**Lobby reception service robot: product brief**

**Who and why**
- Offices, clinics and public buildings whose front desk is often empty.
- A friendly, human-shaped robot on wheels drives up, turns its head to visitors and registers them.

**What it does for a visitor**
- Touchscreen, its middle 1.0 to 1.3 m above the floor.
- Reads contactless identity cards (85.6 × 54 mm) and fingerprints, photographs the face, speaks and listens.
- Prints a slip on 58 mm paper.
- Head turns 60° each way at 60°/s. Nothing within a visitor's reach may trap fingers.

**Size and mass**
- Passes an 800 mm doorway and can turn round in it.
- At most 1,650 mm tall and 70 kg.

**Driving**
- 0.7 m/s indoors, on floors that are wet near the entrance.
- Ramps of 1 in 12, door sills of 10 mm.
- Finds its way among people and furniture.

**Safety**
- A touch anywhere round the base stops the drive.
- Stops before a stair edge, ahead or backing.
- Stays on all its supports under a level 50 N push at the middle of the screen.
- Holds on the ramp with the power off.
- An emergency stop halts all motion but keeps the visitor's session alive.

**Power and service**
- 24 V, 6 hours' work at a mean 70 W.
- Charges on our existing dock (7 A) within 6 hours, computers running. The dock's two contacts are 98 mm above the floor and 80 mm apart.
- One person changes the battery without tools, and can roll the robot away without tools when the battery is flat.

**Business**
- 300 a year, middle price.
- We assemble and wire in house and have a general machine shop. Regular suppliers cover castings, plastics of all kinds, sheet and plate, extrusions, springs, circuit boards, finishing and catalogue parts.

## Design

**A tall body on a small footprint**

I budget 55 kg, but adding up plate, units and shells comes nearer 61 kg, so I size everything for 600 N. I estimate the centre of mass at 8 mm ahead of the robot's axis.

The robot must turn round in a doorway, so the plan is round and the drive axle lies near the middle. A tricycle with its driven wheels near one rim always keeps three wheels down. But with the axle 190 mm off centre, the far rim would sweep a radius of 346 + 190 = 536 mm. I put two driven wheels 5 mm behind the centre and four casters near the rim. The bumper is 692 mm across.

Six wheels don't all find an uneven floor. At the foot of a 1 in 12 ramp the front casters touch 195 mm ahead of the axle and the rear ones 237 mm behind. Rigid driven wheels would hang 195/12 × 237/432 = 9 mm in the air. Either the casters or the driven wheels must be sprung. Sprung casters would let the body, and the lidar with it, nod at every start. So the casters are rigid, and both hub motors hang on one 10 mm aluminium cradle that trails from two pivots. The wheels fall 10 mm and rise 12 mm, between rubber buffers. One plate makes both wheels rise together and steadies the robot sideways. The price is that a bump under one tyre unloads the other.

**How hard to press the tyres down**

Load on the tyres is load taken off the casters, and only the casters resist tipping forward or backward. The pivot is 62 mm high and 145 mm ahead of the axle, so driving adds 62/145 = 0.43 of the tyres' push to their load, and braking takes as much off.

The screen's middle is 1,138 mm up. Against a backward push there the braked tyres hold as if they drove, which lengthens its lever to 1,138 + 0.43 × 185 = 1,218 mm. With the rear casters swung in to 190 mm, the tyre load may be at most (600 × 198 − 50 × 1,218) / 185 = 313 N. Above that, the 50 N push lifts the front. A forward push, with the front casters swung in, allows only (600 × 182 − 50 × 1,054) / 195 = 290 N. Each spring gives 6 N/mm and is squeezed 15.5 mm, which makes 93 N. With the weight of motors and cradle the tyres carry about 264 N. At the ramp's foot 264 − 2 × 6 × 9 = 156 N is left.

At a grip of 0.6 the tyres push with 0.6 × 264 / (1 − 0.43 × 0.6) = 213 N. I estimate 144 N for the front casters on a 10 mm sill, still to be tested.

**Driving, holding, stopping**

The ramp pulls with 600/12 = 50 N, and starting at 0.5 m/s² takes 31 N more. On a tyre radius of 82.5 mm that is 3.3 N m a wheel. A 6.5 inch hub motor gives 6 N m rated and 15 N m peak, without the gearbox, belt and outer bearings that a separate motor needs. Its spring-applied 5 N m brake works when the power goes. Two of them hold 10/0.0825 = 121 N.

On wet stone, at a grip of 0.3, the tyres brake with 0.3 × 264 / (1 + 0.43 × 0.3) = 70 N, or 1.15 m/s². From 0.7 m/s, with 50 ms of delay, the robot stops in 250 mm. Four drop sensors therefore look down and outward at 55° from upright. Their spots lie 324 mm ahead of the front casters and as far behind the rear ones.

For touch, a loose ring floats on four rubber mounts round a continuous pressure-sensitive edge, so no angle is blind. A lidar looks out of a slot 34 mm high between base and skirt. Nine range sensors and a depth camera cover much of what its plane misses.

**A frame inside, skins outside**

A load-bearing shell would need thick walls round the service openings. I use a frame instead: a 6 mm steel base plate, which puts about 8 kg close to the floor, then posts, a 4 mm aluminium deck, and two storeys of 30 × 30 mm extrusion up to a steel shoulder plate. A 50 N push acts 913 mm above the deck, and so loads the lower uprights, 160 mm apart, with 285 N a pair.

At 300 a year the process follows the size. The skirt is 659 mm across and 523 mm tall. An injection tool for that is out of proportion, so skirt, base cover, torso and bumper are vacuum formed in 3 mm ABS. That asks for draft, soft corners and routed openings, and one tool makes both torso halves. Head, arms, console and collar need bosses and screw wells inside, so they are injection moulded. Plates and brackets are laser cut, and bent where needed. Posts are turned from bar, and the blocks at axles and pivots are sawn and machined from bar.

**Console, arms and head**

The screen leans back 29°. Below it an upright face holds the card and fingerprint readers and an emergency stop, whose hole lies across the mould's pull and is drilled afterwards. Moving arms would add joints that can trap fingers, so the arms are fixed, hollow shells. Their hands only appear to hold the console. A bent steel bracket carries it: about 40 N, 75 mm ahead of the chest, pulls 43 N on the upper screws, which stand 70 mm above the lower ones.

The head weighs about 3 kg. Taken as a hoop of 150 mm radius it has 0.07 kg m². Reaching 60°/s in 0.2 s takes 0.35 N m. A NEMA 17 stepper gives 0.24 N m running, which is too little directly, so a 20-tooth pinion drives a 100-tooth gear for about 1.1 N m. Two 6805 bearings, 50 mm between centres, carry the sleeve. Its 18 mm bore passes the head's five leads, which only twist as it turns.

**Energy, leads and rescue**

The pack holds 24 V × 20 Ah = 480 Wh, or 6.9 hours at 70 W. The dock's 7 A less 2.9 A for running leaves 4.1 A, which fills it in 4.9 hours. The pack slides out on two acetal runners, through an opening low in the back. Its cover and rear strap have thumb screws.

The motor leads rise through 44 mm bushes in the deck. At the waist, power climbs on the left and data on the right.

With charge in the pack, a button lifts the brakes for pushing. With a flat pack, about 15½ turns of a knob behind the service cover draw the cradle up. The tyres then hang about 12 mm clear, and the robot rolls on its casters.

Assembly runs upward: base with casters and cradle, base cover, the loaded deck (which squeezes the springs), waist, neck, skirt, arms, torso and console, head. The battery goes in last.

**Check against the brief**

None of the changes still asked for below is in the model that follows. Those for touch, stair edge and push hold up its release, and so do the test of the emergency stop, the endurance run for the axle bolts and the buyer's answers on wet sills and dock contacts.

- Screen height: met, 1,138 mm.
- Cards and slips: met in size, as the card pad is 86 × 80 mm and the slip slot 66 mm wide. Reading and printing are to be tested.
- Fingerprint, face, speech and finding its way: bought units, to be tested.
- Head: ±60° met; 60°/s to be tested.
- Finger traps: met at the head, where the gap to the collar is 2 mm. The printer's cutter, behind a slot 5 mm high, is to be tested.
- Doorway: met, 54 mm free on each side, and 49 mm as it turns about its axle.
- Height: met, 1,500 mm. Mass: met, 55 to 61 kg.
- Speed and ramp: met, as 3.3 N m a wheel at 0.7 m/s is 28 W, against 6 N m and 150 W. On a wet ramp the tyres push 0.3 × 264 / (1 − 0.43 × 0.3) = 91 N, against 81 for ramp and start. At its foot they push 54 N, still above the ramp's 50, but a start there must be gentler.
- Sill: to be tested dry, missed wet. I estimate that it needs a grip of 0.54 when the tyres stand on the edge, so a wet sill, with 0.3, stops it. I must ask the buyer whether wet sills can get wedges of 1 in 12, 120 mm long.
- Touch stop: met, as the drive cuts out all round. But the bumper gives only about 12 mm, far less than the stopping distance. The other sensors must slow the robot first, to a speed at which a touch hurts no one. Force tests have to set it, and any blind spot at foot height needs a further range sensor.
- Stair edge: met for a straight one, 250 mm against 324, and at most 55 mm when it backs, at 0.3 m/s. The front sensors are turned out by 30°, like the rear ones, so their spots lie 594 × sin 30° = 297 mm off centre, and the tyres reach 255. At 22° the spots would lie at 222 mm, and an edge almost parallel to the path could escape. Missed at a stairwell's corner that points between the front spots: with its sides at 45°, they see it when a front caster is 324 − 297 + 96 = 123 mm from the drop. A further spot in the middle, where the lidar hangs, has to be worked out.
- Push: to be tested at 61 kg straight on, missed there at a slant, missed at 55 kg. At 61 kg the front casters lift at (600 × 198 − 264 × 185) / 1,218 = 57 N, and the rear ones, under a forward push, at (600 × 182 − 264 × 195) / 1,054 = 55 N. At 55 kg the same sums give 48 and 44 N, which misses the target, so a lighter robot needs less spring force. The first robot must be weighed at front and rear, since the sums hang on my 8 mm for the centre of mass, and its springs chosen by the tyre load sums above, at a cost in grip. Sideways I estimate 80 N at 61 kg, to be tested. A slanting push unloads one caster both ways, and by these figures lifts it at 1 / √(1/55² + 1/80²) = 45 N. Less spring force or casters set wider apart must cure that, and have to be worked out.
- Holding on the ramp: met, 121 N against 50. Facing downhill the tyres need a grip of 50 / (264 − 0.43 × 50) = 0.21.
- Emergency stop: to be tested. It must cut wheels, neck and the printer's cutter while the computers stay on. One button is on the back, where a visitor in front would have to reach round, so a second one is on the console, 981 mm up, in series with it. Both also drop a relay on the chassis board that cuts the printer's 12 V, as its cutter would otherwise run on.
- Running time and charging: met with a new pack, 6.9 and 4.9 hours against 6. Once it has lost more than an eighth of its capacity it no longer lasts 6 hours, so its supplier must say when that is.
- Dock contacts: met in place, 98 mm up and about 81 mm apart, with faces 20 mm wide. They lie about 12 mm inside the bumper's rim, so I must ask the buyer whether the dock's contacts reach over it.
- Battery change and rescue without tools: met, with six thumb screws, two plugs and the knob.
- Price: not costed. Suppliers' prices for 300 a year have to be gathered first.

One more weak spot: the bolts that clamp the wheel axles take only 8 N m, as more would bend cradle and block over the axle. They rely on thread locker and need a check at service, at an interval that an endurance run has to set before release.

design.py (build123d, millimetres) builds the pieces and their assembly, and ends with product, the parts list, where each made piece names the folder of its shop programs. Its other words: bodies: what moves as one, the first standing still; joins: how the copies of a body hold; joints: a tree, each at 0 in the pose drawn; stops: copies that meet at the end of a range; couples: gears, screws, belts and cables; rolls: how it runs on the floor; springs: their two ends; cables: drawn only; order: each copy with the way it comes from, and how far; show: about six seconds of the product at work; along: threaded on before the wire is fixed; in_place: wound, tied or threaded where it sits; yearly: how many are made in a year; spec: the ratings, loads, sizes and flows of such a product; drives: what moves each axis. Part 1 of 4:

FILE: design.py
"""Lobby reception and visitor registration robot: two hub-motor wheels, a panning head, and a console between fixed arms.

The robot faces -y, so its left is +x. The large shells share one datum, the robot's axis at the floor; other pieces have their own origins.
"""

import math
from bisect import bisect
from functools import cache
from itertools import accumulate, pairwise

from build123d import *


ADD, CUT, KEEP = Mode.ADD, Mode.SUBTRACT, Mode.INTERSECT
ON_Z = (Align.CENTER, Align.CENTER, Align.MIN)
UNDER_Z = (Align.CENTER, Align.CENTER, Align.MAX)
UP, DOWN, FRONT, BACK, LEFT, RIGHT = (0, 0, 1), (0, 0, -1), (0, -1, 0), (0, 1, 0), (1, 0, 0), (-1, 0, 0)
CLEAR = {3: 3.4, 4: 4.5, 5: 5.5, 6: 6.6, 8: 9}  # clearance holes, by thread
PITCH = {3: 0.5, 4: 0.7, 5: 0.8, 6: 1, 8: 1.25, 12: 1.75}


def sin(a):
    return math.sin(math.radians(a))


def cos(a):
    return math.cos(math.radians(a))


def tan(a):
    return math.tan(math.radians(a))


def grid(x, y, centre=(0, 0)):
    return [(centre[0] + i * x, centre[1] + j * y) for i in (1, -1) for j in (1, -1)]


def pair(x, y=0):
    return [(x, y), (-x, y)]


def around(r, angles):
    """Places on a circle, by their angles from the front."""
    return [(r * sin(a), -r * cos(a)) for a in angles]


def facing(origin, out, x=None):
    """A plane whose z points along out."""
    return Plane(origin, x_dir=x or (Vector(UP).cross(Vector(out)) if abs(Vector(out).Z) < 0.99 else LEFT), z_dir=out)


# ---------------------------------------------------------------- sizes: base shells
WALL, THIN, DRAFT = 3, 2.5, 2  # walls of the large and the small shells
TAPE, SEAM, LEAD_IN = 0.1, 0.3, 0.5  # a bond line, half of a seam, the chamfer of a bore
EDGE_BREAK = 0.3  # on cut edges that a hand meets
BUMPER_R, BUMPER_LOW, BUMPER_TOP, BUMPER_IN, BUMPER_ROUND, BUMPER_DRAFT = 346, 34, 78, 316, 26, 4
MOUNT_R, MOUNT_D, MOUNT_ANGLES, TAB_W = 292, 15, (40, -40, 130, -130), 30  # the bumper floats on four rubber mounts, 12 each way
MOUNTS = around(MOUNT_R, MOUNT_ANGLES)
EDGE_R, EDGE_H, EDGE_RAIL_GAP = 340, 18, 0.1  # the safety edge, 2 behind the bumper, and the seam of its rail in degrees
EDGE_LEAD, EDGE_LEAD_Z, EDGE_LEAD_D = 72, 46, 6  # where its lead passes the rail
TIE_Y, TIE_W, TIE_T, TIE_SPAN, TIE_BORE, TIE_HEAD = -96, 2.5, 1, 8.6, 3, (4.5, 4.5, 3.5)  # two cable ties through the base plate keep that lead off the left tyre
TIES, TIE_HOLE_D, TIE_HOLES = [(x, TIE_Y) for x in (160, 260)], 6, [(0, 7), (0, -7)]
BASE_R, BASE_LOW, BASE_TOP, BASE_DRAFT = 328, BUMPER_TOP + 1, 171, 1.5
DRUM_R, DRUM_TOP, DRUM_DRAFT = 172, 215, 8  # the base cover's raised middle, behind the lidar
ARCH_R, ARCH_Z, ARCH_END, ARCH_ROUND = 88.5, 95.5, 270, 24  # its arch over the sprung wheels, under the lidar's plane
BAND_LOW, BAND_H, BAND_T, BAND_GAP = 118, 42, 1, 0.2  # the gap at the back, in degrees
STEP = 40  # degrees between the range sensors, and between the screws of the ledge
SONAR_ANGLES, SONAR_Z, SONAR_GAP, SONAR_D = [k * STEP for k in range(-4, 5)], 139, 20, 8  # all round
LEDGE_HOLES = around(300, [side * (STEP / 2 + k * STEP) for side in (1, -1) for k in range(4)])
CONTACT_ANGLES, CONTACT_Z, CONTACT_HEX, CONTACT_T, CONTACT_STEM = (173, 187), 98, 22, 4, 16  # for the dock
CONTACT_NECK, CONTACT_NECK_L, CONTACT_HOLE = 10, 5.65, 10.3  # the neck passes cushion and wall, so the nuts clamp metal only
CONTACT_WASHER, CUSHION_T, CUSHION_FITTED, TERMINAL_T, TERMINAL_L = 18, 3, 2.5, 0.8, 20
BEACON_D = 12  # the eye of the dock receiver, between the contacts


def base_radius(z):
    return BASE_R - (z - BUMPER_TOP) * tan(BASE_DRAFT)


def base_face(angle, z):
    """The base cover's side at an angle from the front; z points out of it."""
    return facing((*around(base_radius(z), [angle])[0], z), (*around(cos(BASE_DRAFT), [angle])[0], sin(BASE_DRAFT)))


# ---------------------------------------------------------------- sizes: skirt, torso, head
HEM_Z, HEM_R, HEM_DRAFT, WAIST_Z, TRIM_T = 205, 329.5, 3.5, 728, 5
WAIST_A, WAIST_B, WAIST_CORNER, WAIST_DRAFT = 190, 128, 45, 3  # half width and half depth; the sides lean in from the seam
SKIRT_LEAN, SKIRT_EDGE = 3.5, 10  # the lean of its flat front and back; the radius of its top edge
THROAT = (320, 200, 25)  # the opening in the skirt's top
TRIM_HOLES, TRIM_GROW = [*grid(110, 112), *pair(173)], 0.5  # the last: how far the trim stands proud
TORSO_LOW = WAIST_Z + TRIM_T


def hem_radius(z):
    return HEM_R - (z - HEM_Z) * tan(HEM_DRAFT)


def skirt_depth(z):
    return WAIST_B + (WAIST_Z - z) * tan(SKIRT_LEAN)


def skirt_face(z, side=-1):
    """The skirt's flat front (-1) or back (1) at a height; z points out of it."""
    return facing((0, side * skirt_depth(z), z), (0, side * cos(SKIRT_LEAN), sin(SKIRT_LEAN)))


def torso_face(z, side=-1):
    return facing((0, side * WAIST_B, z), (0, side, 0))


# Rows guide a skin: height, half width, half depth, roundness (0 the plan's own shape, 1 an ellipse), shift to the back.
SKIRT_ROWS = [*[(z, hem_radius(z), hem_radius(z), 1, 0) for z in (130, 190, 234, 256)], (305, 284, 274, 0.8, 0), (385, 243, 203, 0.45, 0),
              *[(z, a, skirt_depth(z), 0, 0) for z, a in ((490, 210), (590, 196), (WAIST_Z, WAIST_A), (797, WAIST_A - 3))]]
TORSO_ROWS = [*[(z, WAIST_A, WAIST_B, 0, 0) for z in (700, 1130, 1190)], (1232, 182, 100, 0.2, 0), (1256, 146, 60, 0.5, 0), (1266, 80, 28, 0.8, 0), (1267, 24, 8, 1, 0)]
SKIRT_HOOPS = 52
NECK_R, COLLAR_TOP, COLLAR_FULL, NECK_NOTCH, NECK_HOLE = 85, 1277, 3.5, 55, 60
BIB_EDGE = [(90, 1100), (70, 1229), (36, 1212.5, 50)]  # x and z of the cut that blunts the bib's edge behind the console
COLLAR_ROWS = [(1185, 90, 103, 0, -13), (1228, 88, 101, 0, -13), (1250, 87, 94, 0.3, -7), (1266, NECK_R + 0.5, NECK_R + 0.5, 1, 0), (COLLAR_TOP, NECK_R, NECK_R, 1, 0)]
HEAD_Z, CHIN_Z, HEAD_A, HEAD_B, HEAD_FULL = 1385, 1279, 146, 150, 2.7  # heights of seam and underside, the plan
CROWN_ROWS = [(HEAD_Z - 6, HEAD_A + 0.2, HEAD_B + 0.2, 0, 0), (1434, 144, 148, 0, 0), (1466, 135, 139, 0.15, 0), (1487, 102, 106, 0.5, 0), (1498, 52, 52, 0.9, 0), (1500, 10, 10, 1, 0)]
CHIN_ROWS = [(CHIN_Z, 88, 88, 1, 0), (1294, 126, 129, 0.3, 0), (1299, 138, 142, 0.15, 0), (1313, 140, 144, 0.1, 0), (1338, 144, 148, 0, 0), (HEAD_Z + 6, HEAD_A + 0.2, HEAD_B + 0.2, 0, 0)]
BROW_ROWS = [(*row, -85) for row in ((1412, 66, 60, 0), (1452, 52, 59.5, 0), (1482, 28, 59, 0.1), (1490, 17, 46, 0.6), (1492, 6, 14, 1))]  # the camera's hump
EAR_X, EAR_R, EAR_DISC, EAR_T, EAR_SEAT, EAR_MOUTH = 155, 62, 84, 2, 1, 52
EAR_HOLES = pair(25, 25)  # the crown's screws, sunk under the ear discs
VISOR_LOW, VISOR_HIGH, VISOR_END, VISOR_T, VISOR_LAP = 1356, 1438, -85, 1.5, 5
LENS_Z, LENS_Y, LENS_D, LENS_HOLE = 1460, -142.5, 30, 20  # the forehead camera's window and its seat
MIC_X, MIC_Z, MIC_D = 32, 1326, 4
MOUTH_W, MOUTH_H, MOUTH_DEEP = 82, 14, 0.7  # the shallow recess in which the microphones' holes lie
VISOR_PLAY = 0.35  # over the chin's lap, from which the visor lifts with the crown

# ---------------------------------------------------------------- sizes: console (x across, y up the screen from the crease, z out of the screen)
LEAN, CONSOLE_FRONT, CREASE_Z = 29, -265, 1040
CONSOLE = facing((0, CONSOLE_FRONT, CREASE_Z), (0, -cos(LEAN), sin(LEAN)))
CONSOLE_W, CONSOLE_UP, CONSOLE_DOWN, CONSOLE_CORNER = 395, 228, 93, 18
CONSOLE_RIM, CONSOLE_T, CONSOLE_BELLY = 14, 36, 50  # depths of the face, of the whole behind the screen, and behind the readers
CONSOLE_SCREWS = [(x, y, z) for y, z in ((200, -20), (45, -20), (-55, -52)) for x in (175, -175)]  # z: where boss meets well
CONSOLE_LOCATOR, CONSOLE_SLOT = CONSOLE_SCREWS[2:4]  # the middle wells set the face on the back, one round and one slotted
SCREEN_W, SCREEN_H, SCREEN_Y, SCREEN_RIM, SCREEN_BACK = 286, 199, 112, 6, -19
GASKET_T, FOAM_SQUEEZE = 2, 1 / 3
VESA_Y, VESA_HOLES = 85, grid(37.5, 37.5, (0, 85))  # VESA 75
SLOT_X, SLOT_Y, SLOT_L, SLOT_W = 153, 191, 30, 3
PAD_X, PAD_Z, PAD_W, PAD_H, PAD_T = 119, 981, 86, 80, 0.5  # takes an ID-1 card, 85.6 x 54
FRONT_STOP = (-PAD_X, 0)  # on the readers' face; the other stop button is on the back
FINGER_Y, FINGER_Z, FINGER_W, FINGER_H, FINGER_SEAT = -50, -37.5, 20, 28, -48
FINGER_HOLES = pair(30, FINGER_Y)
CABLE_HOLE, CHEST_HOLE_Z = 28, 1090

# ---------------------------------------------------------------- sizes: arms (x forward from the shoulder, y up)
ARM_X, ARM_HALF, ARM_ROUND, SHOULDER_Y, SHOULDER_Z = 225, 26, 13, -24, 1154  # middle plane, half thickness, edge radius, the shoulder
SHOULDER_R, ELBOW, ELBOW_R, HAND, HAND_R = 56, (62, -126), 54, (184, -141), 50
SHOULDER_PAD, SHOULDER_PAD_X = 100, 191
SPIGOT, SPIGOT_DROP, SPIGOT_HOLES = 46, 10, grid(12, 12)  # the square that passes the torso
ARM_SCREWS, ARM_SEAT = [(34, -66), (56, -140), (124, -134), (196, -143)], 15  # the wells reach so far into the outer half
RIB_T, RIB_LOW, RIB_L, RIB_ROOT = 1, 6, 130, 0.6  # the ribs that tie the spigot to the shoulder
ROOT_R = THIN / 2  # in the inside corners of arms and collar
BOSS_D, PILOT, SOCKET = 7.5, 2.9, 1.5  # bosses for 3.5 tapping screws, and how far they enter their wells
SOCKET_CLOSE, SOCKET_FREE, SCREW_CLOSE, SCREW_FREE = 7.8, 8.7, 4, 4.5  # a well's socket and screw hole, where it locates and where it leaves room for shrinkage

# ---------------------------------------------------------------- sizes: fittings of skirt and back
WINDOW_Z, WINDOW_W, WINDOW_H, WINDOW_LAP, WINDOW_EYE = 696, 180, 36, 5, 8
POCKET_Z, POCKET_W, POCKET_H, POCKET_R, POCKET_RIM, POCKET_DEEP, POCKET_BOSS = 599, 189, 118, 36, 5, 105, 10
POCKET = skirt_face(POCKET_Z)
POCKET_HOLES, SLIP_SLOT = pair(50, 12), (66, 5, 18)  # the slot passes 58 mm paper: length, width, height
PAPER_DOOR, PAPER_DOOR_Z, PAPER_LEDGE, PAPER_LAP = (140, 156), 618, 5, 18  # the back
HINGE_X, HINGE_Z, HINGE_L, LEAF_W, LEAF_T, KNUCKLE_D, PAPER_SWING = PAPER_DOOR[0] / 2, 3.1, 100, 17, 1.5, 6, 110
HINGE_HOLES = {side: [(HINGE_X + side * 10, y) for y in (35, -35)] for side in (1, -1)}  # on the skirt (1) and on the door (-1)
LATCH_AT, LATCH_CAM = (-46, 0), 29
BAY_DOOR, BAY_DOOR_Z = (230, 240), 922
DOOR_R, DOOR_LEDGE, DOOR_LAP, DOOR_FRAME_T = 12, 18, 14, 6
FAN_Y, FAN_HOLES = 50, grid(35.75, 35.75)  # 80 mm fan
SWITCH_AT, SWITCH_BACK, RELEASE_AT, JACK_AT = (-116, 40), 30, (-116, -5), (-116, -40)  # in the skirt, beside the paper door
STOP_Z, PANEL_D, RELEASE_D = 1088, 22, 16  # the threads of stop button, main switch and latch, and of the brake release
PANEL_HOLES = [(SWITCH_AT, PANEL_D + 0.5), (RELEASE_AT, RELEASE_D + 0.25), (JACK_AT, 8.2), *[(at, CLEAR[4]) for at in HINGE_HOLES[1]]]
SERVICE_LEAN, SERVICE_OPENING, SERVICE_COVER, SERVICE_GAP = 30, (230, 300, 30), (274, 336, 30), 0.8  # low in the back, for the battery, the tow screw and all that stands on the deck
SERVICE = facing((0, 236, 361), (0, cos(SERVICE_LEAN), sin(SERVICE_LEAN)))
SERVICE_KNOTS = [(10, 5), (10, -5), (29, 6), (29, -6)]  # its screws stand on these knots of the skirt's skin: hoop, place from the back
RIVET_D, RIVET_FLANGE, SERVICE_CROWN = 6, 0.6, 0.15  # the last: how far the curved cover rises under a screw's shoulder

# ---------------------------------------------------------------- sizes: chassis
# It stands on four rigid casters near the rim. Both drive wheels hang between them on one sprung cradle, which trails from two pivots.
PLATE_R, PLATE_Z, PLATE_T, THICK_PLATE = 310, 34, 6, 10  # the steel base plate; the aluminium of cradle and caster bridges
SHEET, LIGHT_SHEET = 2, 4  # sheet that takes no thread, and aluminium that takes M4
FLOOR = PLATE_Z + PLATE_T
WHEEL_D, WHEEL_W, TRACK, AXLE_D, AXLE_FLAT = 165, 50, 460, 16, 7  # 6.5 inch hub motors
AXLE_Y, AXLE_Z = 5, WHEEL_D / 2  # just behind the centre of mass
DOWEL_D, DOWEL_L, DOWEL_TIGHT, DOWEL_SLIP = 8, 12, 7.98, 8.02  # ISO 2338, and its reamed holes
DOWEL_SLOT, DOWEL_DEEP = 10, 8  # of a block's two dowels, the second stands in a slot that points at the first
BLOCK_X, BLOCK_L, BLOCK_W, BLOCK_LOW, CLAMP_GAP, BLOCK_HOLES = 174, 44, 60, 61, 1, grid(12, 20)
BLOCKS, BLOCK_DOWELS = pair(BLOCK_X, AXLE_Y), [(0, 21), (0, -21)]
GROOVE_D = AXLE_D + 0.1
CRADLE_Z, CRADLE_END, CRADLE_BEAM = AXLE_Z + AXLE_FLAT, BLOCK_X + BLOCK_L / 2, 70  # it lies on the axles' flats
CRADLE_TOP, BLOCK_H = CRADLE_Z + THICK_PLATE, CRADLE_Z - CLAMP_GAP - BLOCK_LOW
PIVOT_Y, PIVOT_Z, PIVOT_BLOCK, PIVOT_PLAY = -140, 62, 40, 0.2  # low, so that braking takes little load off the tyres
PIVOTS, PIVOT_SCREWS, PIVOT_DOWELS = pair(CRADLE_END - PIVOT_BLOCK / 2, PIVOT_Y), [(11, 11), (-11, -11)], [(11, -11), (-11, 11)]
PIN_D, PIN_L, PIN_TIGHT = 12, 60, 11.98  # ISO 8734
BUSH_D, BUSH_L, BUSH_FLANGE, BUSH_LIP, BUSH_BORE, BUSH_TIGHT = 18.04, 20, 24, 3, 12.05, 18  # ISO 2795: s7 in an H7 seat. Pressing closes its bore, so a mandrel then sizes it to 12 E7
LUG, LUG_HOLES, BLIND_TAP = (20, 60, 40), [(0, 20), (0, -20)], 17  # the pivot's bearing on the base plate
LUG_X = CRADLE_END + PIVOT_PLAY + BUSH_LIP + LUG[0] / 2
SPRINGS, SEAT_D, SEAT_T, SEAT_H = pair(62, AXLE_Y), 36, 3, 10
SPRING_D, SPRING_WIRE, SPRING_FREE, SPRING_COILS = 34, 3.5, 131, 9  # 6 N/mm
BUFFER_D, BUFFER_H, BUFFER_STUD, STOP_POSTS, STOP_POST_L = 20, 10, 10, pair(140, AXLE_Y), 98  # the wheels fall 10 and rise 12
TOW_AT, TOW_D, TOW_L, TOW_LOW, TOW_WASHER_Z, TOW_SLOT, TOW_WAY = (-114, 18), 12, 370, 57, 72.5, (22, 14), 30  # the screw that lifts the wheels off the floor
TOW_FLANGE, TOW_FLANGE_T, TOW_BOSS, TOW_NUT_H, TOW_HOLES = 40, 5, 20, 14, [(0, 14.5), (0, -14.5)]
TOW_WASHER, JAM_NUT, KNOB_D, KNOB_H, KNOB_TAP = (24, 13, 2.5), (12, 18, 6), 50, 32, 18  # ISO 7089, ISO 4035, DIN 6336
CASTER_X, CASTER_Y, CASTER_H, CASTER_D, CASTER_TRAIL, CASTER_WELL, CASTER_HOLES = 96, 216, 100, 75, 26, 134, grid(27.5, 21)
BRIDGE_POSTS, BRIDGE_TOP = [(0, 250), *pair(168, 182)], CASTER_H + THICK_PLATE  # as at the back; the front bridge is the same, turned round
CASTER_POSTS = [(end * x, end * y) for end in (-1, 1) for x, y in BRIDGE_POSTS]
BRIDGE_LEDGE = [at for at in LEDGE_HOLES if at[1] < -CASTER_Y]  # these two of the base cover's screws lie over the front casters
PLATE_LEDGE = [at for at in LEDGE_HOLES if at not in BRIDGE_LEDGE]
CHASSIS_BOARD, BODY_BOARD, EYE_BOARD, BOARD_T, BOARD_LIFT = (200, 120), (116, 76), (164, 60), 1.6, 10
AIR_WAY = (184, 280, 12)
POST_D, POSTS, POST_TAP = 16, grid(115, 100), 20

# ---------------------------------------------------------------- sizes: frame
DECK_R, DECK_Z, DECK_T = 321, 221, 4
DECK_TOP = DECK_Z + DECK_T
LIDAR_Y, LIDAR_D, LIDAR_H, LIDAR_HOLES = -228, 76, 41, around(28, (0, 120, 240))
LIDAR_HATCH, LIDAR_SCREWS = (116, 92, 8), pair(50)  # the lidar lifts out on it
SPRING_Z, SPRING_L = CRADLE_TOP + SEAT_T, DECK_Z - CRADLE_TOP - 2 * SEAT_T
# The battery lies on two runners level with the service opening's sill, and slides straight out of its housing. The chassis board stands on the housing's roof.
BATTERY, BATTERY_Y, BATTERY_PAD, BATTERY_PLAY = (140, 190, 120), 55, (120, 24, 6), (2, 1)  # play: at each side, and over it
RUNNER, RUNNER_X, RUNNER_Y, RUNNER_HOLES, RUNNER_PILOT = (12, 345, 20), 40, -40, [(0, y) for y in (15, 130, 300)], 15  # y runs back from its front end
BATTERY_Z, BATTERY_AIR_WAY = DECK_TOP + RUNNER[2], (50, 130, 12)
CASE_HALF, CASE_H, CASE_L, CASE_END, CASE_HOLES = BATTERY[0] / 2 + BATTERY_PLAY[0], RUNNER[2] + BATTERY[2] + BATTERY_PLAY[1], 220, 92, grid(84, 78)  # the housing's inside, and its feet
STRAP_Y, STRAP_Z, STRAP_W, STRAP_END, STRAP_HOLES = BATTERY[1] / 2 + BATTERY_PAD[2] * (1 - FOAM_SQUEEZE), 100, 30, 96, pair(87)
CLINCH_STANDOFF_D = 4.2
DRIVER, NAVIGATOR, CONVERTER, NETWORK = (150, 97, 31), (140, 100, 42), (100, 64, 32), (90, 56, 24)
DRIVER_SEAT, NAVIGATOR_SEAT, CONVERTER_SEAT, NETWORK_SEAT = (facing((x, y, DECK_TOP), UP, along) for x, y, along in ((0, -112, LEFT), (-222, -25, BACK), (206, 0, BACK), (-200, 130, BACK)))
BOARD_SEAT = facing((0, BATTERY_Y, DECK_TOP + CASE_H + SHEET), UP, FRONT)
# The drop sensors look down through the lidar's slot, and meet the floor at a radius of 594: 324 ahead of the front casters, and as far behind the rear ones as it backs.
DROP_ANGLES, DROP_R, DROP_TILT, DROP_D = (30, -30, 150, -150), 238, 55, 12
DROP_W, DROP_FOOT, DROP_LEG, DROP_AT, DROP_HOLES, DROP_NOTCH = 36, 24, 34, 20, [(-15, 11), (-15, -11)], (16, 24)  # their brackets; the deck's notch: from, wide
DROP_SEATS = [facing((*around(DROP_R, [a])[0], DECK_TOP), UP, (sin(a), -cos(a), 0)) for a in DROP_ANGLES]
DROP_FACE = facing((DROP_AT * cos(DROP_TILT), 0, DROP_AT * sin(DROP_TILT)), (-sin(DROP_TILT), 0, cos(DROP_TILT)))  # on a bracket's underside; z points against the beam
DECK_WAYS, WAIST_WAYS, WAY_D = pair(118, -44), pair(66, 66), 44  # through the waist, power climbs on the left and data on the right
GRIP_Y, SMALL_WAY, MOTOR_WAY = 8, 20, (0, 62)  # the waist's grommets grip their leads so far from their middles
HEM_ANGLES, HEM_SCREW_Z, HEM_FOOT_R = (135, 225), 238, 300
PROFILE, PROFILE_BORE, PROFILE_TAP = 30, 6.8, 22  # 30 x 30 slotted extrusion
PROFILE_SLOT = [(4.1, 15), (4.1, 12.8), (8.2, 12.8), (8.2, 10.3), (3.9, 6)]
LOWER_X, LOWER_Y, UPPER_X, UPPER_Y, KEY_R = 150, 80, 115, 65, 14
LOWER_UPRIGHTS, UPPER_UPRIGHTS, UPPER_FACE = grid(LOWER_X, LOWER_Y), grid(UPPER_X, UPPER_Y), UPPER_Y + PROFILE / 2
LOWER_KEYS, UPPER_KEYS = grid(LOWER_X, LOWER_Y + KEY_R), grid(UPPER_X - KEY_R, UPPER_Y)  # a dowel stands in one slot of each upright, so that it can't turn
WAIST_TOP, WAIST_T = WAIST_Z - WALL, 5
WAIST_LOW = WAIST_TOP - WAIST_T
SHOULDER_LOW, SHOULDER_T, SHOULDER_END, SHOULDER_W, SHOULDER_FLANGE = 1184, 4, 157, 164, 66
SHOULDER_TOP = SHOULDER_LOW + SHOULDER_T
RAIL_H, RAIL_HALF, CHEST_X, BACK_X = 30, 96, 82, 60
FRONT_RAILS, BACK_RAILS = (765, 1055, 1125), (765, 1145)
TRAY_Z, TRAY_H, TRAY_HOLES = 910, 240, grid(UPPER_X, 105)
RAIL_PILOT, RAIL_LEVELS = 5.3, sorted({*FRONT_RAILS, *BACK_RAILS, *(TRAY_Z + y for _, y in TRAY_HOLES)})  # cross holes take the screws' tips, and set the heights of rails and tray
HOST, HOST_AT, AMPLIFIER, AMPLIFIER_AT, BODY_BOARD_AT = (150, 110, 46), (0, -52), (56, 46, 20), (-62, 65), (32, 65)
PRINTER, PRINTER_HOLES, PRINTER_FEET, ROLL_Y = (84, 96, 104), grid(32, 34), pair(40, 14), 28  # the roll hangs level with the paper door
DEPTH_CAMERA, DEPTH_HOLES = (165, 30, 40), pair(25, -90)
CHEEK_X, CHEEK_SPAN, CHEEK_END = 66, (32, 140), 94  # the console bracket
CLINCH_D = 5.4  # the hole of a self-clinching nut M4

# ---------------------------------------------------------------- sizes: neck
BEARING_IN, BEARING_OUT, BEARING_W = 25, 37, 7  # 6805
INNER_SHOULDER, OUTER_SHOULDER = 28.5, 33.5
HOUSING_D, HOUSING_H, HOUSING_FLANGE, HOUSING_FOOT, HOUSING_PILOT, HOUSING_STEP, RETAINER_T = 54, 60, 72, 6, 44, 3, 3
HOUSING_HOLES, RETAINER_HOLES, RETAINER_TAP = around(31.5, (45, 135, 225, 315)), around(23, (0, 90, 180, 270)), 8
BEARING_LOW, BEARING_TOP = SHOULDER_TOP + HOUSING_STEP, SHOULDER_TOP + HOUSING_H
SPACER_L = BEARING_TOP - BEARING_LOW - 2 * BEARING_W
MODULE, GEAR_TEETH, PINION_TEETH, BACKLASH = 1, 100, 20, 0.15  # off each gear: they would bind 0.4 closer, and the pilots hold their distance to 0.2
MOTOR_X = MODULE * (GEAR_TEETH + PINION_TEETH) / 2
GEAR_Z, GEAR_W, GEAR_HUB, GEAR_HUB_L, PINION_W, PINION_HUB, PINION_HUB_L = 1173, 8, 42, 14, 10, 16, 8
MOTOR_HOLES, MOTOR_PILOT, MOTOR_SEAT, MOTOR_SHAFT = grid(15.5, 15.5), 22, 22.02, 5  # NEMA 17, and the reamed seat of its pilot
PAN, STOP_R, STOP_D, HOME_R, MAGNET_D, MAGNET_T = 60, 42, 6, 44, 6, 3
SLEEVE_LOW, SLEEVE_TOP, SLEEVE_BORE, SLEEVE_FLANGE, SLEEVE_FLANGE_T = GEAR_Z - GEAR_HUB_L, 1300, 18, 56, 6
SLEEVE_HOLES = around(21.5, (45, 135, 225, 315))
NECK_WAY, NECK_LEADS = SLEEVE_BORE + 2, {0: 3.5, 144: 3.5, 216: 4, 72: 4, 288: 4}  # the head's leads: their angles in the sleeve, their diameters
DOG_D, DOG_L, DOG_SCREW_L = 3.5, 2.5, 10  # ISO 4028 M5
COLLAR_HOLES, COLLAR_SEAT = grid(42, 42), 1268
CHIN_HOLES, HEAD_SIDE, HEAD_FRONT, HEAD_T, EYES_Z = grid(58, 24), 111, 112, 3, 1397
SPEAKER_HOLES, CAMERA_HOLES, MIC_HOLES = pair(14), pair(10), pair(18)


# ---------------------------------------------------------------- sizes: where the plugs stand
CHASSIS_PLUGS = {"battery": (-82, -34), "switch": (-41, -43), "driver": (78, -34), "converter": (-27.5, -14), "dock": (-62, 12), "charger": (-44, 12), "brakes": (68, 8), "frame": (90, -8),
                 "gauge": (-80, 50), "stop": (-50, 50), "release": (-36, 50), "wheel bus": (-20, 50), "computer": (18, 50), "range bus": (35, 50), "beacon": (51, 50), "edge": (65, 50),
                 "drop 1": (80, 50), "drop 2": (88, 32), "drop 3": (-65, 50), "drop 4": (-88, 32), "printer feed": (20, 20), "printer": (52, 20)}
BODY_PLUGS = {"supply": (-44, -28), "host": (-14, -29), "screen": (0, -29), "amplifier": (14, -29), "serial": (38, -30), "fan": (-38, 30), "eyes": (-26, 30), "home": (-12, 30), "stop": (14, 30), "stepper": (36, 30)}
DRIVER_SOCKETS, CONVERTER_SOCKETS, NETWORK_SOCKETS = [(x, 38) for x in range(-60, 61, 30)], [(x, -18) for x in range(-40, 41, 20)], [(x, 0) for x in (-28, 0, 28)]
NAVIGATOR_SOCKETS, HOST_SOCKETS, AMPLIFIER_SOCKETS = [(0, -38), (-45, -38), (-45, 38), (0, 38), (45, 38)], [(x, y) for x in range(-60, 61, 24) for y in (-42, 42)], grid(17, 12)
BATTERY_BACK = facing((0, BATTERY[1] / 2, 0), BACK)
BATTERY_SOCKET, GAUGE_SOCKET, BATTERY_HANDLE = (-30, 108), (-56, 108), (0, 48)
EYE_X, EYE_R = 52, 16  # two rings of lamps


def board_holes(size):
    x, y = size[0] / 2 - 5, size[1] / 2 - 5
    return grid(x, y) + ([(0, y), (0, -y)] if size[0] > 150 else [])


def ear_holes(size):
    """The holes in the ears of a boxed unit: two for a narrow one, four for a wide one."""
    return grid(size[0] / 2 + 7, size[1] / 2 - 12) if size[1] > 80 else pair(size[0] / 2 + 7)


def door_holes(size):
    return grid((size[0] - DOOR_LEDGE) / 2, (size[1] - DOOR_LEDGE) / 2)


def moved(places, by):
    return [(x + by[0], y + by[1]) for x, y in places]


def in_plan(seat, places):
    """Places on a seat, in the robot's x and y."""
    return [tuple(seat.from_local_coords(at))[:2] for at in places]


# ---------------------------------------------------------------- modelling helpers

def box(x0, x1, y0, y1, z0, z1):
    return Solid.make_box(abs(x1 - x0), abs(y1 - y0), abs(z1 - z0), Plane((min(x0, x1), min(y0, y1), min(z0, z1))))


def slab(z0, z1):
    return box(-500, 500, -500, 500, z0, z1)


def rod(d, start, end, draft=0):
    """A cylinder, or a cone that widens from start by its draft."""
    way = Vector(end) - Vector(start)
    at = Plane(start, z_dir=way)
    return Solid.make_cone(d / 2, d / 2 + way.length * tan(draft), way.length, at) if draft else Solid.make_cylinder(d / 2, way.length, at)


def drill(d, places=((0, 0),), on=Plane.XY, depth=None):
    """Holes in the part that is being built: through, or depth to each side of the plane."""
    with Locations(on), Locations(*places):
        Hole(d / 2, depth)


def receptacle(on, width=6, height=4):
    """The keyed socket for a lead's plug, sunk in a face of the unit that is being built."""
    add(on * (box(-width / 2, width / 2, -height / 2, height / 2, -4, 0) - box(-0.5, 0.5, height / 2 - 1, height / 2, -4, 0)), mode=CUT)


def lead_in(part, d):
    """Chamfers both mouths of a bore."""
    chamfer([e for e in part.edges().filter_by(GeomType.CIRCLE) if e.is_closed and abs(2 * e.radius - d) < 0.01], LEAD_IN)


def rounded(corners):
    """A sketch through corners (x, y) or (x, y, radius)."""
    turn = sum(a[0] * b[1] - a[1] * b[0] for a, b in pairwise([*corners, corners[0]]))
    with BuildSketch() as shape:
        Polygon(*[c[:2] for c in corners[::1 if turn > 0 else -1]], align=None)
        for x, y, r in (c for c in corners if len(c) == 3):
            fillet(shape.vertices().sort_by_distance((x, y, 0))[0], r)
    return shape.sketch


def mirrored(right):
    """The corners of a symmetric outline, from those of its right side."""
    return [*right, *[(-c[0], *c[1:]) for c in right[::-1]]]


def turned(corners):
    """A solid turned about z from corners (r, z) or (r, z, radius)."""
    with BuildPart() as solid:
        with BuildSketch(Plane.XZ):
            add(rounded(corners))
        revolve(axis=Axis.Z)
    return solid.part


def folded(line, t):
    """The section of a bent sheet: line is one face, the metal lies to its left, and the inside radius is one thickness."""
    points = [Vector(p) for p in line]
    ways = [(b - a).normalized() for a, b in pairwise(points)]
    near, far = [], []
    for k, p in enumerate(points):
        a, b = ways[max(k - 1, 0)], ways[min(k, len(ways) - 1)]
        q = p + Vector(UP).cross(a + b) * (t / (1 + a.dot(b)))
        radii = [(), ()] if k in (0, len(ways)) else [(2 * t,), (t,)] if a.cross(b).Z > 0 else [(t,), (2 * t,)]
        near.append((p.X, p.Y, *radii[0]))
        far.append((q.X, q.Y, *radii[1]))
    return rounded(near + far[::-1])


def hat(half, height, end, t):
    """A hat section on y = 0: half its inside width, its inside height, and where its feet end."""
    return folded(mirrored([(-end, 0), (-half, 0), (-half, height)]), t)


def waist_outline(grow=0):
    a, b, r = WAIST_A + grow, WAIST_B + grow, WAIST_CORNER + grow
    x = a - b * tan(WAIST_DRAFT)
    return rounded(mirrored([(x, -b, r), (a, 0, 60), (x, b, r)]))


@cache
def waist_plan(count=72):
    wire = waist_outline().wire()
    start = wire.param_at_point((0, WAIST_B, 0))
    return tuple((p.X / WAIST_A, p.Y / WAIST_B) for p in (wire @ ((start + k / count) % 1) for k in range(count)))


def full_plan(n, count=40):
    """A plan between an ellipse (n = 2) and a rectangle."""
    ways = [(-sin(360 * k / count), cos(360 * k / count)) for k in range(count)]
    return tuple((x / (r := (abs(x) ** n + abs(y) ** n) ** (1 / n)), y / r) for x, y in ways)


def hoop_of(row, plan):
    z, a, b, roundness, shift = row
    return [(a * x * (f := 1 - roundness + roundness / math.hypot(x, y)), shift + b * y * f, z) for x, y in plan]


def eased(rows, plan, count):
    """Rows at even steps on the smooth curve that the given ones guide."""
    def mix(a, b, f):
        return [u + (v - u) * f for u, v in zip(a, b)]
    for _ in range(7):
        rows = [rows[0], *(mix(a, b, f) for a, b in pairwise(rows) for f in (0.25, 0.75)), rows[-1]]
    run = [0, *accumulate(sum(map(math.dist, a, b)) for a, b in pairwise(hoop_of(row, plan) for row in rows))]
    spots = [(bisect(run, s := run[-1] * k / count) - 1, s) for k in range(count)]
    return [*(mix(rows[i], rows[i + 1], (s - run[i]) / (run[i + 1] - run[i])) for i, s in spots), rows[-1]]


def knots(rows, plan, count):
    """The points that a skin passes through, hoop by hoop, each with its outward normal."""
    net = [[Vector(p) for p in hoop_of(row, plan)] for row in eased(rows, plan, count)]
    hoops = []
    for i, hoop in enumerate(net):
        below, above = net[max(i - 1, 0)], net[min(i + 1, count)]
        normals = [(hoop[(j + 1) % len(hoop)] - hoop[j - 1]).cross(above[j] - below[j]).normalized() for j in range(len(hoop))]
        hoops.append([(p, n * math.copysign(1, normals[0].Y)) for p, n in zip(hoop, normals)])
    return hoops


def skin(rows, plan, count, wall=0, floor=None):
    """A smooth upright solid, or the room that lies one wall inside it; floor sets the height of its flat lower end."""
    hoops = []
    for i, hoop in enumerate(knots(rows, plan, count)):
        points = [p - n * wall for p, n in hoop]
        if i in (0, count):
            level = (None if i else floor) or sum(p.Z for p in points) / len(points)
            points = [Vector(p.X, p.Y, level) for p in points]
        hoops.append(Wire([Edge.make_spline(points, periodic=True, parameters=list(range(len(points) + 1)))]))
    return Solid.make_loft(hoops)


def gear_outline(teeth):
    """Involute teeth of 20 degrees, one of them on +x."""
    pitch = MODULE * teeth / 2
    base, tip, root = pitch * cos(20), pitch + MODULE, pitch - 1.25 * MODULE

    def half(r):
        involute = [math.tan(a) - a for a in (math.radians(20), math.acos(base / max(r, base)))]
        return math.degrees((math.pi * MODULE / 2 - BACKLASH) / (2 * pitch) + involute[0] - involute[1])

    def point(r, a):
        return (r * cos(a), r * sin(a))
    foot, edges = max(base, root), []
    for a in (360 * k / teeth for k in range(teeth)):
        for side in (-1, 1):
            edges.append(Edge.make_three_point_arc(*[point(r, a + side * half(r)) for r in (foot, (foot + tip) / 2, tip)]))
            if foot > root:
                edges.append(Edge.make_line(point(root, a + side * half(root)), point(foot, a + side * half(root))))
        edges.append(Edge.make_line(point(tip, a - half(tip)), point(tip, a + half(tip))))
        edges.append(Edge.make_line(point(root, a + half(root)), point(root, a + 360 / teeth - half(root))))
    face = Face(Wire(edges))
    return face if face.normal_at().Z > 0 else -face


# ---------------------------------------------------------------- vacuum-formed shells

def bumper_body(wall=0, low=BUMPER_LOW):
    def side(z):
        return BUMPER_R - wall - (z - BUMPER_LOW) * tan(BUMPER_DRAFT)
    top = BUMPER_TOP - wall
    return turned([(0, low), (side(low), low), (side(top), top, BUMPER_ROUND - wall), (0, top)])


def bumper_opening():
    """The ring's inner edge, with a tab for each mount."""
    with BuildSketch() as opening:
        Circle(BUMPER_IN)
        for angle in MOUNT_ANGLES:
            with PolarLocations(MOUNT_R + TAB_W - 10, 1, angle - 90):
                RectangleRounded(2 * TAB_W, TAB_W, 8, mode=CUT)
        fillet([v for v in opening.vertices() if abs(math.hypot(v.X, v.Y) - BUMPER_IN) < 0.01 and min(math.dist((v.X, v.Y), at) for at in MOUNTS) < 2 * TAB_W], 8)
    return opening.sketch


def make_bumper_ring():
    with BuildPart() as ring:
        add(bumper_body())
        add(bumper_body(WALL, 0), mode=CUT)
        extrude(bumper_opening(), 2 * BUMPER_TOP, dir=UP, mode=CUT)
        drill(CLEAR[4], MOUNTS)
    return ring.part


def base_body(wall=0, low=BASE_LOW, high=DRUM_TOP):
    def drum(z):
        return DRUM_R - wall + (DRUM_TOP - z) * tan(DRUM_DRAFT)
    top = BASE_TOP - wall
    r, end, edge = ARCH_R - wall, ARCH_END - wall, ARCH_ROUND - wall
    with BuildPart() as body:
        add(facing((0, AXLE_Y, ARCH_Z), LEFT, DOWN) * turned([(0, -end), (r, -end, edge), (r, end, edge), (0, end)]))
        add(slab(ARCH_Z, DRUM_TOP), mode=KEEP)
        add(turned([(0, low), (base_radius(low) - wall, low), (base_radius(top) - wall, top, 8 - wall), (drum(top), top, 6 + wall), (drum(high), high), (0, high)]))
        fillet(body.edges(Select.NEW), 5 + wall)
    return body.part


def make_base_cover():
    with BuildPart() as cover:
        add(base_body())
        add(base_body(WALL, 0, DRUM_TOP + 10), mode=CUT)
        drill(CLEAR[4], LEDGE_HOLES, Plane.XY.offset(BASE_TOP), 10)
        for angle in SONAR_ANGLES:
            drill(SONAR_D, [(0, SONAR_GAP / 2), (0, -SONAR_GAP / 2)], base_face(angle, SONAR_Z), 6)
        for angle in CONTACT_ANGLES:
            drill(CONTACT_HOLE, on=base_face(angle, CONTACT_Z), depth=6)
        drill(BEACON_D, on=base_face(180, CONTACT_Z), depth=6)
    return cover.part


@cache
def skirt_body(wall=0):
    with BuildPart() as body:
        with BuildSketch(Plane.XY.offset(WAIST_Z - wall)):
            add(waist_outline(1 - wall))
        extrude(amount=-2 * SKIRT_EDGE)
        fillet(body.faces().sort_by(Axis.Z)[-1].edges(), SKIRT_EDGE - wall)
        add(slab(HEM_Z - 20, WAIST_Z - SKIRT_EDGE - 1))
        add(skin(SKIRT_ROWS, waist_plan(), SKIRT_HOOPS, wall), mode=KEEP)
    return body.part


def hem_face(angle):
    return facing((*around(hem_radius(HEM_SCREW_Z) + 2 * TAPE, [angle])[0], HEM_SCREW_Z), (*around(cos(HEM_DRAFT), [angle])[0], sin(HEM_DRAFT)))


def skirt_opening(z, side):
    return facing((0, side * skirt_depth(z), z), (0, side, 0))


SKIRT_OPENINGS = [(Plane.XY.offset(WAIST_Z), THROAT),
                  (skirt_opening(POCKET_Z, -1), (POCKET_W - 2 * POCKET_RIM + 1, POCKET_H - 2 * POCKET_RIM + 1, POCKET_R - POCKET_RIM)),
                  (skirt_opening(WINDOW_Z, -1), (WINDOW_W - 2 * WINDOW_LAP, WINDOW_H - 2 * WINDOW_LAP, 7)),
                  (skirt_opening(PAPER_DOOR_Z, 1), (*PAPER_DOOR, DOOR_R)),
                  (SERVICE, SERVICE_OPENING)]
SKIRT_KNOTS = knots(SKIRT_ROWS, waist_plan(), SKIRT_HOOPS)
SERVICE_SEATS = [facing(*SKIRT_KNOTS[i][j]) for i, j in SERVICE_KNOTS]


def make_skirt():
    with BuildPart() as skirt:
        add(skirt_body())
        add([skirt_body(WALL), slab(0, HEM_Z)], mode=CUT)
        for plane, size in SKIRT_OPENINGS:
            with BuildSketch(plane):
                RectangleRounded(*size)
            extrude(amount=(10 if plane is SERVICE else 4) * WALL, both=True, mode=CUT)
        drill(CLEAR[4], TRIM_HOLES, Plane.XY.offset(WAIST_Z), 2 * WALL)
        for angle in HEM_ANGLES:
            drill(CLEAR[4], on=hem_face(angle), depth=2 * WALL)
        for seat in SERVICE_SEATS:
            drill(RIVET_D, on=seat, depth=2 * WALL)
        for at, d in PANEL_HOLES:
            drill(d, [at], skirt_face(PAPER_DOOR_Z, 1), 2 * WALL)
    return skirt.part


@cache
def service_body(wall=0):
    """The skirt's skin, grown to a face of the service cover, in the cover's axes."""
    return SERVICE.to_local_coords(skin(SKIRT_ROWS, waist_plan(), SKIRT_HOOPS, wall - THIN - SERVICE_GAP))


COVER_SEATS = [Plane(SERVICE.location.inverse() * seat.offset(SERVICE_GAP + THIN).location) for seat in SERVICE_SEATS]


def make_service_cover():
    with BuildPart() as cover:
        with BuildSketch():
            RectangleRounded(*SERVICE_COVER)
        extrude(amount=45, both=True)
        add(service_body(), mode=KEEP)
        add(service_body(THIN), mode=CUT)
        for seat in COVER_SEATS:
            drill(CLEAR[4], on=seat, depth=2 * WALL)
    return cover.part


@cache
def torso_body(wall=0):
    return skin(TORSO_ROWS, waist_plan(), 48, wall)


def torso_half(side):
    """Front (-1) and back (1) come off one tool."""
    with BuildPart() as half:
        add(torso_body())
        add(box(-300, 300, side * SEAM, side * 300, TORSO_LOW + SEAM, 1400), mode=KEEP)
        add(torso_body(WALL), mode=CUT)
        add(box(-NECK_NOTCH, NECK_NOTCH, -NECK_NOTCH, NECK_NOTCH, 1200, 1400), mode=CUT)
    return half.part


SPIGOT_Z, NOTCH = SHOULDER_Z - SPIGOT_DROP, SPIGOT + 6
CHEST_HOLES = [(x, z) for z in FRONT_RAILS[1:] for x in (CHEST_X, -CHEST_X)]
BACK_HOLES = [(x, z) for z in BACK_RAILS for x in (BACK_X, -BACK_X)]


def make_torso_front():
    with BuildPart() as front:
        add(torso_half(-1))
        add(box(-300, 300, SHOULDER_Y - NOTCH / 2, 10, SPIGOT_Z - NOTCH / 2, SPIGOT_Z + NOTCH / 2), mode=CUT)
        drill(CLEAR[4], CHEST_HOLES, torso_face(0), 2 * WALL)
        drill(CABLE_HOLE, on=torso_face(CHEST_HOLE_Z), depth=2 * WALL)
    return front.part


def make_torso_back():
    with BuildPart() as back:
        add(torso_half(1))
        with BuildSketch(torso_face(BAY_DOOR_Z, 1)):
            RectangleRounded(*BAY_DOOR, DOOR_R)
        extrude(amount=2 * WALL, both=True, mode=CUT)
        drill(CLEAR[4], BACK_HOLES, torso_face(0, 1), 2 * WALL)
        drill(PANEL_D + 0.5, on=torso_face(STOP_Z, 1), depth=2 * WALL)  # IEC 60947 panel hole
    return back.part


@cache
def visor_body(wall=0):
    return skin([*CHIN_ROWS[3:5], (HEAD_Z, HEAD_A, HEAD_B, 0, 0), *CROWN_ROWS[1:3]], full_plan(HEAD_FULL), 16, wall)


def make_visor():
    with BuildPart() as visor:
        add(visor_body())
        add(box(-200, 200, -200, VISOR_END - 0.3, VISOR_LOW + 0.3, VISOR_HIGH - 0.3), mode=KEEP)
        add(visor_body(VISOR_T), mode=CUT)
    return visor.part


# ---------------------------------------------------------------- moulded shells: each is its outside less the room that the core leaves

@cache
def head_skin(upper, wall=0):
    return skin(CROWN_ROWS if upper else CHIN_ROWS, full_plan(HEAD_FULL), 24, wall, floor=None if upper else CHIN_Z + wall)


def ear_face(side, x=EAR_X):
    return facing((side * x, 0, HEAD_Z), (side, 0, 0))


def head_body(upper, wall=0):
    with BuildPart() as body:
        add(head_skin(upper, wall))
        top = -wall - (0.5 if wall else 0)
        ear = turned([(0, -45), (EAR_R + 20 - wall, -45), (EAR_R - wall, -3 - wall, 9 - wall), (EAR_DISC / 2 + 2, top), (0, top)])
        lean = Rot((-1 if upper else 1) * bool(wall), 0, 0)  # the core's draft behind the ear
        with Locations(*[ear_face(side).location * lean for side in (1, -1)]):
            add(ear)
        if upper:
            add(skin(BROW_ROWS, full_plan(3, 24), 16, wall))
    return body.part


@cache
def head_outside(upper):
    with BuildPart() as outside:
        add(head_body(upper))
        down = -1 if upper else 1
        add(slab(HEAD_Z + down * WALL, HEAD_Z + down * 120), mode=CUT)
        creases = outside.edges().filter_by(GeomType.BSPLINE).filter_by(lambda edge: abs(edge.center().X) > EAR_R and abs(edge.center().Y) < 1)
        fillet(creases, WALL / 2)  # where the ears meet the skin
        if not upper:
            add(rod(NECK_HOLE, (0, 0, CHIN_Z + 2 * WALL), (0, 0, CHIN_Z - 1), 1), mode=CUT)
    return outside.part


@cache
def head_room(upper):
    with BuildPart() as room:
        add(head_body(upper, WALL))
        add(slab(HEAD_Z, HEAD_Z + (-120 if upper else 120)))
        if not upper:  # bosses that hang the chin under the head bracket
            for post, pilot in (boss(x, y, SLEEVE_TOP, CHIN_Z + WALL) for x, y in CHIN_HOLES):
                add(post, mode=CUT)
                add(pilot)
    return room.part


def mouth():
    with BuildPart() as recess:
        with BuildSketch(facing((0, -130, MIC_Z), FRONT)):
            SlotOverall(MOUTH_W, MOUTH_H)
        extrude(amount=40)
        add(head_skin(False, MOUTH_DEEP), mode=CUT)
    return recess.part

@cache
def face_slide(upper):
    """The visor's rebate and opening, with the camera's window or the mouth. The visor is bonded to the crown, and only the crown laps its ends."""
    with BuildPart() as slide:
        add(box(-150, 150, -200, VISOR_END, VISOR_LOW, VISOR_HIGH))
        add(visor_body(VISOR_T + (TAPE if upper else VISOR_PLAY)), mode=CUT)
        add(box(-150, 150, -200, VISOR_END - VISOR_LAP * upper, VISOR_LOW + VISOR_LAP, VISOR_HIGH - VISOR_LAP))
        add(box(-60, 60, -200, -160, MIC_Z - 10, LENS_Z + 20))
        if upper:
            add([rod(LENS_D + 0.4, (0, LENS_Y, LENS_Z), (0, -170, LENS_Z)), rod(LENS_HOLE, (0, -135, LENS_Z), (0, -170, LENS_Z))])
        else:
            add(mouth())
            add([rod(MIC_D, (x, -135, MIC_Z), (x, -170, MIC_Z)) for x in (MIC_X, -MIC_X)])
    return slide.part


@cache
def ear_slide(upper, side):
    """The seat of an ear disc, the speaker's mouth, and the crown's countersunk screw holes."""
    with BuildPart() as slide:
        with Locations(ear_face(side, EAR_X - EAR_SEAT)):
            Cylinder(EAR_DISC / 2 + 0.2, 50, align=ON_Z)
            Cylinder(EAR_MOUTH / 2, 12)
            if upper:
                with Locations(*EAR_HOLES):
                    add(turned([(0, -6), (1.7, -6), (1.7, -1.8), (3.5, 0), (3.5, 1), (0, 1)]))
    return slide.part


def head_half(upper):
    with BuildPart() as half:
        add(head_outside(upper))
        for room in (head_room(upper), face_slide(upper), ear_slide(upper, 1), ear_slide(upper, -1)):
            add(room, mode=CUT)
    return half.part


def make_crown():
    return head_half(True)


def make_chin():
    return head_half(False)


@cache
def collar_outside():
    with BuildPart() as outside:
        add(skin(COLLAR_ROWS, full_plan(COLLAR_FULL), 18))
        add(rod(NECK_HOLE, (0, 0, COLLAR_TOP - 2 * THIN), (0, 0, COLLAR_TOP + 1), 1), mode=CUT)
        for x, y in COLLAR_HOLES:  # sunk screw seats
            add([rod(10, (x, y, COLLAR_SEAT + THIN), (x, y, COLLAR_TOP + 1), 3), rod(CLEAR[4], (x, y, COLLAR_SEAT - 0.5), (x, y, COLLAR_TOP))], mode=CUT)
    return outside.part


@cache
def collar_room():
    lid, r = COLLAR_TOP - THIN, NECK_R - THIN
    with BuildPart() as room:
        add(skin(COLLAR_ROWS, full_plan(COLLAR_FULL), 18, THIN))
        add(turned([(0, lid), (r - 0.5, lid, ROOT_R), (r + 1, lid - 5), (2 * r, lid - 5), (2 * r, lid + 5), (0, lid + 5)]), mode=CUT)  # the lid, and its round corner with the wall
        add([rod(14.5, (x, y, COLLAR_SEAT), (x, y, COLLAR_TOP), 3) for x, y in COLLAR_HOLES], mode=CUT)
        fillet(room.edges(Select.NEW), ROOT_R)
        add([torso_body(-0.5), slab(1100, 1195)])
        with BuildSketch(Plane.XZ):
            add(rounded(mirrored(BIB_EDGE)))
        extrude(amount=2 * NECK_R)
    return room.part


def make_collar():
    with BuildPart() as collar:
        add(collar_outside())
        add(collar_room(), mode=CUT)
    return collar.part


def console_prism(front, belly):
    """All that lies behind a bent face, which runs front deep under the screen and belly deep under the readers."""
    knee = (belly - front) / tan(LEAN)
    with BuildPart() as prism:
        with BuildSketch(Plane.YZ):
            add(rounded([(320, -front), (knee, -front, 26 - min(front, 14)), (-180, -belly - 180 * tan(LEAN)), (-180, -240), (320, -240)]))
        extrude(amount=280, both=True)
    return prism.part


def console_body(face, wall=0):
    way, past = (1 if face else -1), 70
    drop = CONSOLE_DOWN * tan(LEAN) * tan(DRAFT) * way  # keeps the rim's width along the bent seam
    grow = past * tan(DRAFT) - wall
    w, r = CONSOLE_W / 2 + grow, CONSOLE_CORNER + grow
    with BuildPart() as body:
        with BuildSketch(Plane.XY.offset(-CONSOLE_RIM - way * past)):
            add(rounded(mirrored([(w - drop, -CONSOLE_DOWN - grow + drop, r - drop), (w, 0, 2000), (w, CONSOLE_UP + grow, r)])))
        extrude(amount=way * 190, taper=DRAFT)
        if face:
            add(console_prism(wall, wall / cos(LEAN)), mode=KEEP)
        else:
            add(console_prism(CONSOLE_T - wall, CONSOLE_BELLY - wall / cos(LEAN)), mode=CUT)
        shown = [f for f in body.faces() if f.normal_at().Z * way > 0.5]
        fillet([e for f in shown for e in f.edges() if sum(e in g.edges() for g in shown) == 1], (7 if face else 14) - wall)
    return body.part


def finger_recess(wall=0):
    with BuildPart() as recess:
        with BuildSketch(Plane.XY.offset(FINGER_Z - wall)), Locations((0, FINGER_Y)):
            RectangleRounded(FINGER_W + 10 + 2 * wall, FINGER_H + 5 + 2 * wall, 4 + wall)
        extrude(amount=30, taper=-14)
    return recess.part


def boss(x, y, seat, wall):
    """A screw boss from its seat to the inside of a wall, and its pilot hole, cored down to that wall."""
    way = math.copysign(1, wall - seat)
    return rod(BOSS_D, (x, y, seat), (x, y, wall + 4 * way), 0.6), rod(PILOT, (x, y, seat - way), (x, y, wall), -0.5)


def well(x, y, seat, way, close=True):
    """A screw well from its seat to the outside: its body, its bore, and the socket that takes a boss's tip."""
    def at(depth):
        return (x, y, seat + way * depth)
    hole, mouth = (SCREW_CLOSE, SOCKET_CLOSE) if close else (SCREW_FREE, SOCKET_FREE)
    return rod(12, at(-SOCKET), at(45), 1), rod(8, at(THIN), at(45), 1) + rod(hole, at(-1), at(5)), rod(mouth, at(0), at(-SOCKET - 1))


@cache
def console_outside(face):
    with BuildPart() as outside:
        add(console_body(face))
        if face:
            add(finger_recess(), mode=CUT)
            with BuildSketch(Plane.XY.offset(-2 * WALL)):
                with Locations((0, SCREEN_Y)):
                    RectangleRounded(SCREEN_W, SCREEN_H, 5)
                with Locations(*pair(SLOT_X, SLOT_Y)):
                    SlotOverall(SLOT_L, SLOT_W, rotation=90)
            extrude(amount=4 * WALL, taper=-1, mode=CUT)
            with BuildSketch(Plane.XY.offset(FINGER_Z)), Locations((0, FINGER_Y)):
                RectangleRounded(FINGER_W, FINGER_H, 2)
            extrude(amount=-2 * WALL, mode=CUT)
        else:
            add([well(*at, -1, at == CONSOLE_LOCATOR)[1] for at in CONSOLE_SCREWS], mode=CUT)
            add([rod(CLEAR[4], (x, y, SCREEN_BACK + 1), (x, y, -CONSOLE_T - 1), 1) for x, y in VESA_HOLES], mode=CUT)
            drill(CABLE_HOLE, [(0, VESA_Y)], Plane.XY.offset(-CONSOLE_T), 2 * WALL)
    return outside.part


@cache
def console_room(face):
    with BuildPart() as room:
        seam = console_prism(CONSOLE_RIM, CONSOLE_RIM)
        add([console_body(face, WALL), seam if face else box(-270, 270, -170, 310, -200, 90) - seam])
        if face:
            add(finger_recess(THIN), mode=CUT)
            for post, pilot in [boss(x, y, seat, min(0, y * tan(LEAN) - 1) - WALL) for x, y, seat in [*CONSOLE_SCREWS, *[(*at, FINGER_SEAT) for at in FINGER_HOLES]]]:
                add(post, mode=CUT)
                add(pilot)
        else:
            for at in CONSOLE_SCREWS:
                body, _, socket = well(*at, -1, at == CONSOLE_LOCATOR)
                add(body, mode=CUT)
                if at != CONSOLE_SLOT:
                    add(socket)
            with BuildSketch(Plane(CONSOLE_SLOT)):
                SlotOverall(SOCKET_FREE + 0.3, SOCKET_CLOSE)
            extrude(amount=SOCKET + 1)
            add([rod(9, (x, y, SCREEN_BACK), (x, y, -CONSOLE_T), 1) for x, y in VESA_HOLES], mode=CUT)
    return room.part


def console_half(face):
    with BuildPart() as half:
        add(console_outside(face))
        add(console_room(face), mode=CUT)
    return half.part


def make_console_face():
    with BuildPart() as face:
        add(console_half(True))
        drill(PANEL_D + 0.5, [FRONT_STOP], Plane(CONSOLE.location.inverse() * READERS.location), 2 * WALL)  # drilled after moulding, as it lies across the pull
    return face.part


def make_console_back():
    return console_half(False)


def arm_outline(grow=0):
    with BuildSketch() as outline:
        for (a, ra), (b, rb) in pairwise([((0, 0), SHOULDER_R), (ELBOW, ELBOW_R), (HAND, HAND_R)]):
            way = math.degrees(math.atan2(b[1] - a[1], b[0] - a[0]))
            spread = math.degrees(math.acos((ra - rb) / math.dist(a, b)))
            first, last = ([(c[0] + (r + grow) * cos(way + t), c[1] + (r + grow) * sin(way + t)) for t in (spread, mid, -spread)] for c, r, mid in ((a, ra, 180), (b, rb, 0)))
            with BuildLine():
                ThreePointArc(*first)
                Line(first[2], last[2])
                ThreePointArc(*last)
                Line(last[0], first[0])
            make_face()
        fillet(outline.vertices().sort_by_distance((ELBOW[0] + 40, ELBOW[1] + 55, 0))[0], 30 - grow)
    return outline.sketch


def arm_body(inner, wall=0):
    """Half an arm on the seam z = 0; the inner half carries the shoulder pad and the spigot."""
    past = ARM_SEAT + 4
    with BuildPart() as body:
        with BuildSketch(Plane.XY.offset(-past)):
            add(arm_outline(past * tan(DRAFT) - wall))
        extrude(amount=ARM_HALF + past - wall, taper=DRAFT)
        fillet(body.faces().sort_by(Axis.Z)[-1].edges(), ARM_ROUND - wall)
        if inner:
            pad, r = ARM_X - SHOULDER_PAD_X - wall, SHOULDER_PAD / 2 - wall
            add(turned([(0, 8), (r + 1.5, 8), (r, pad, 4 - wall), (0, pad)]))
            fillet(body.edges(Select.NEW), ROOT_R + wall)
            with BuildSketch(Plane.XY.offset(ARM_X - SHOULDER_END - wall)), Locations((0, -SPIGOT_DROP)):
                RectangleRounded(SPIGOT - 2 * wall, SPIGOT - 2 * wall, 5 - wall)
            extrude(amount=-45, taper=-1.5)
            fillet(body.edges(Select.NEW), ROOT_R + wall)
            fillet(body.faces().sort_by(Axis.Z)[-1].edges(), ROOT_R + THIN - wall)
    return body.part


@cache
def arm_outside(inner):
    with BuildPart() as outside:
        add(arm_body(inner))
        if inner:
            add([well(x, y, -ARM_SEAT, 1)[1] for x, y in ARM_SCREWS], mode=CUT)
            drill(5, moved(SPIGOT_HOLES, (0, -SPIGOT_DROP)), Plane.XY.offset(ARM_X - SHOULDER_END), 7.5)  # for M4 inserts
    return outside.part
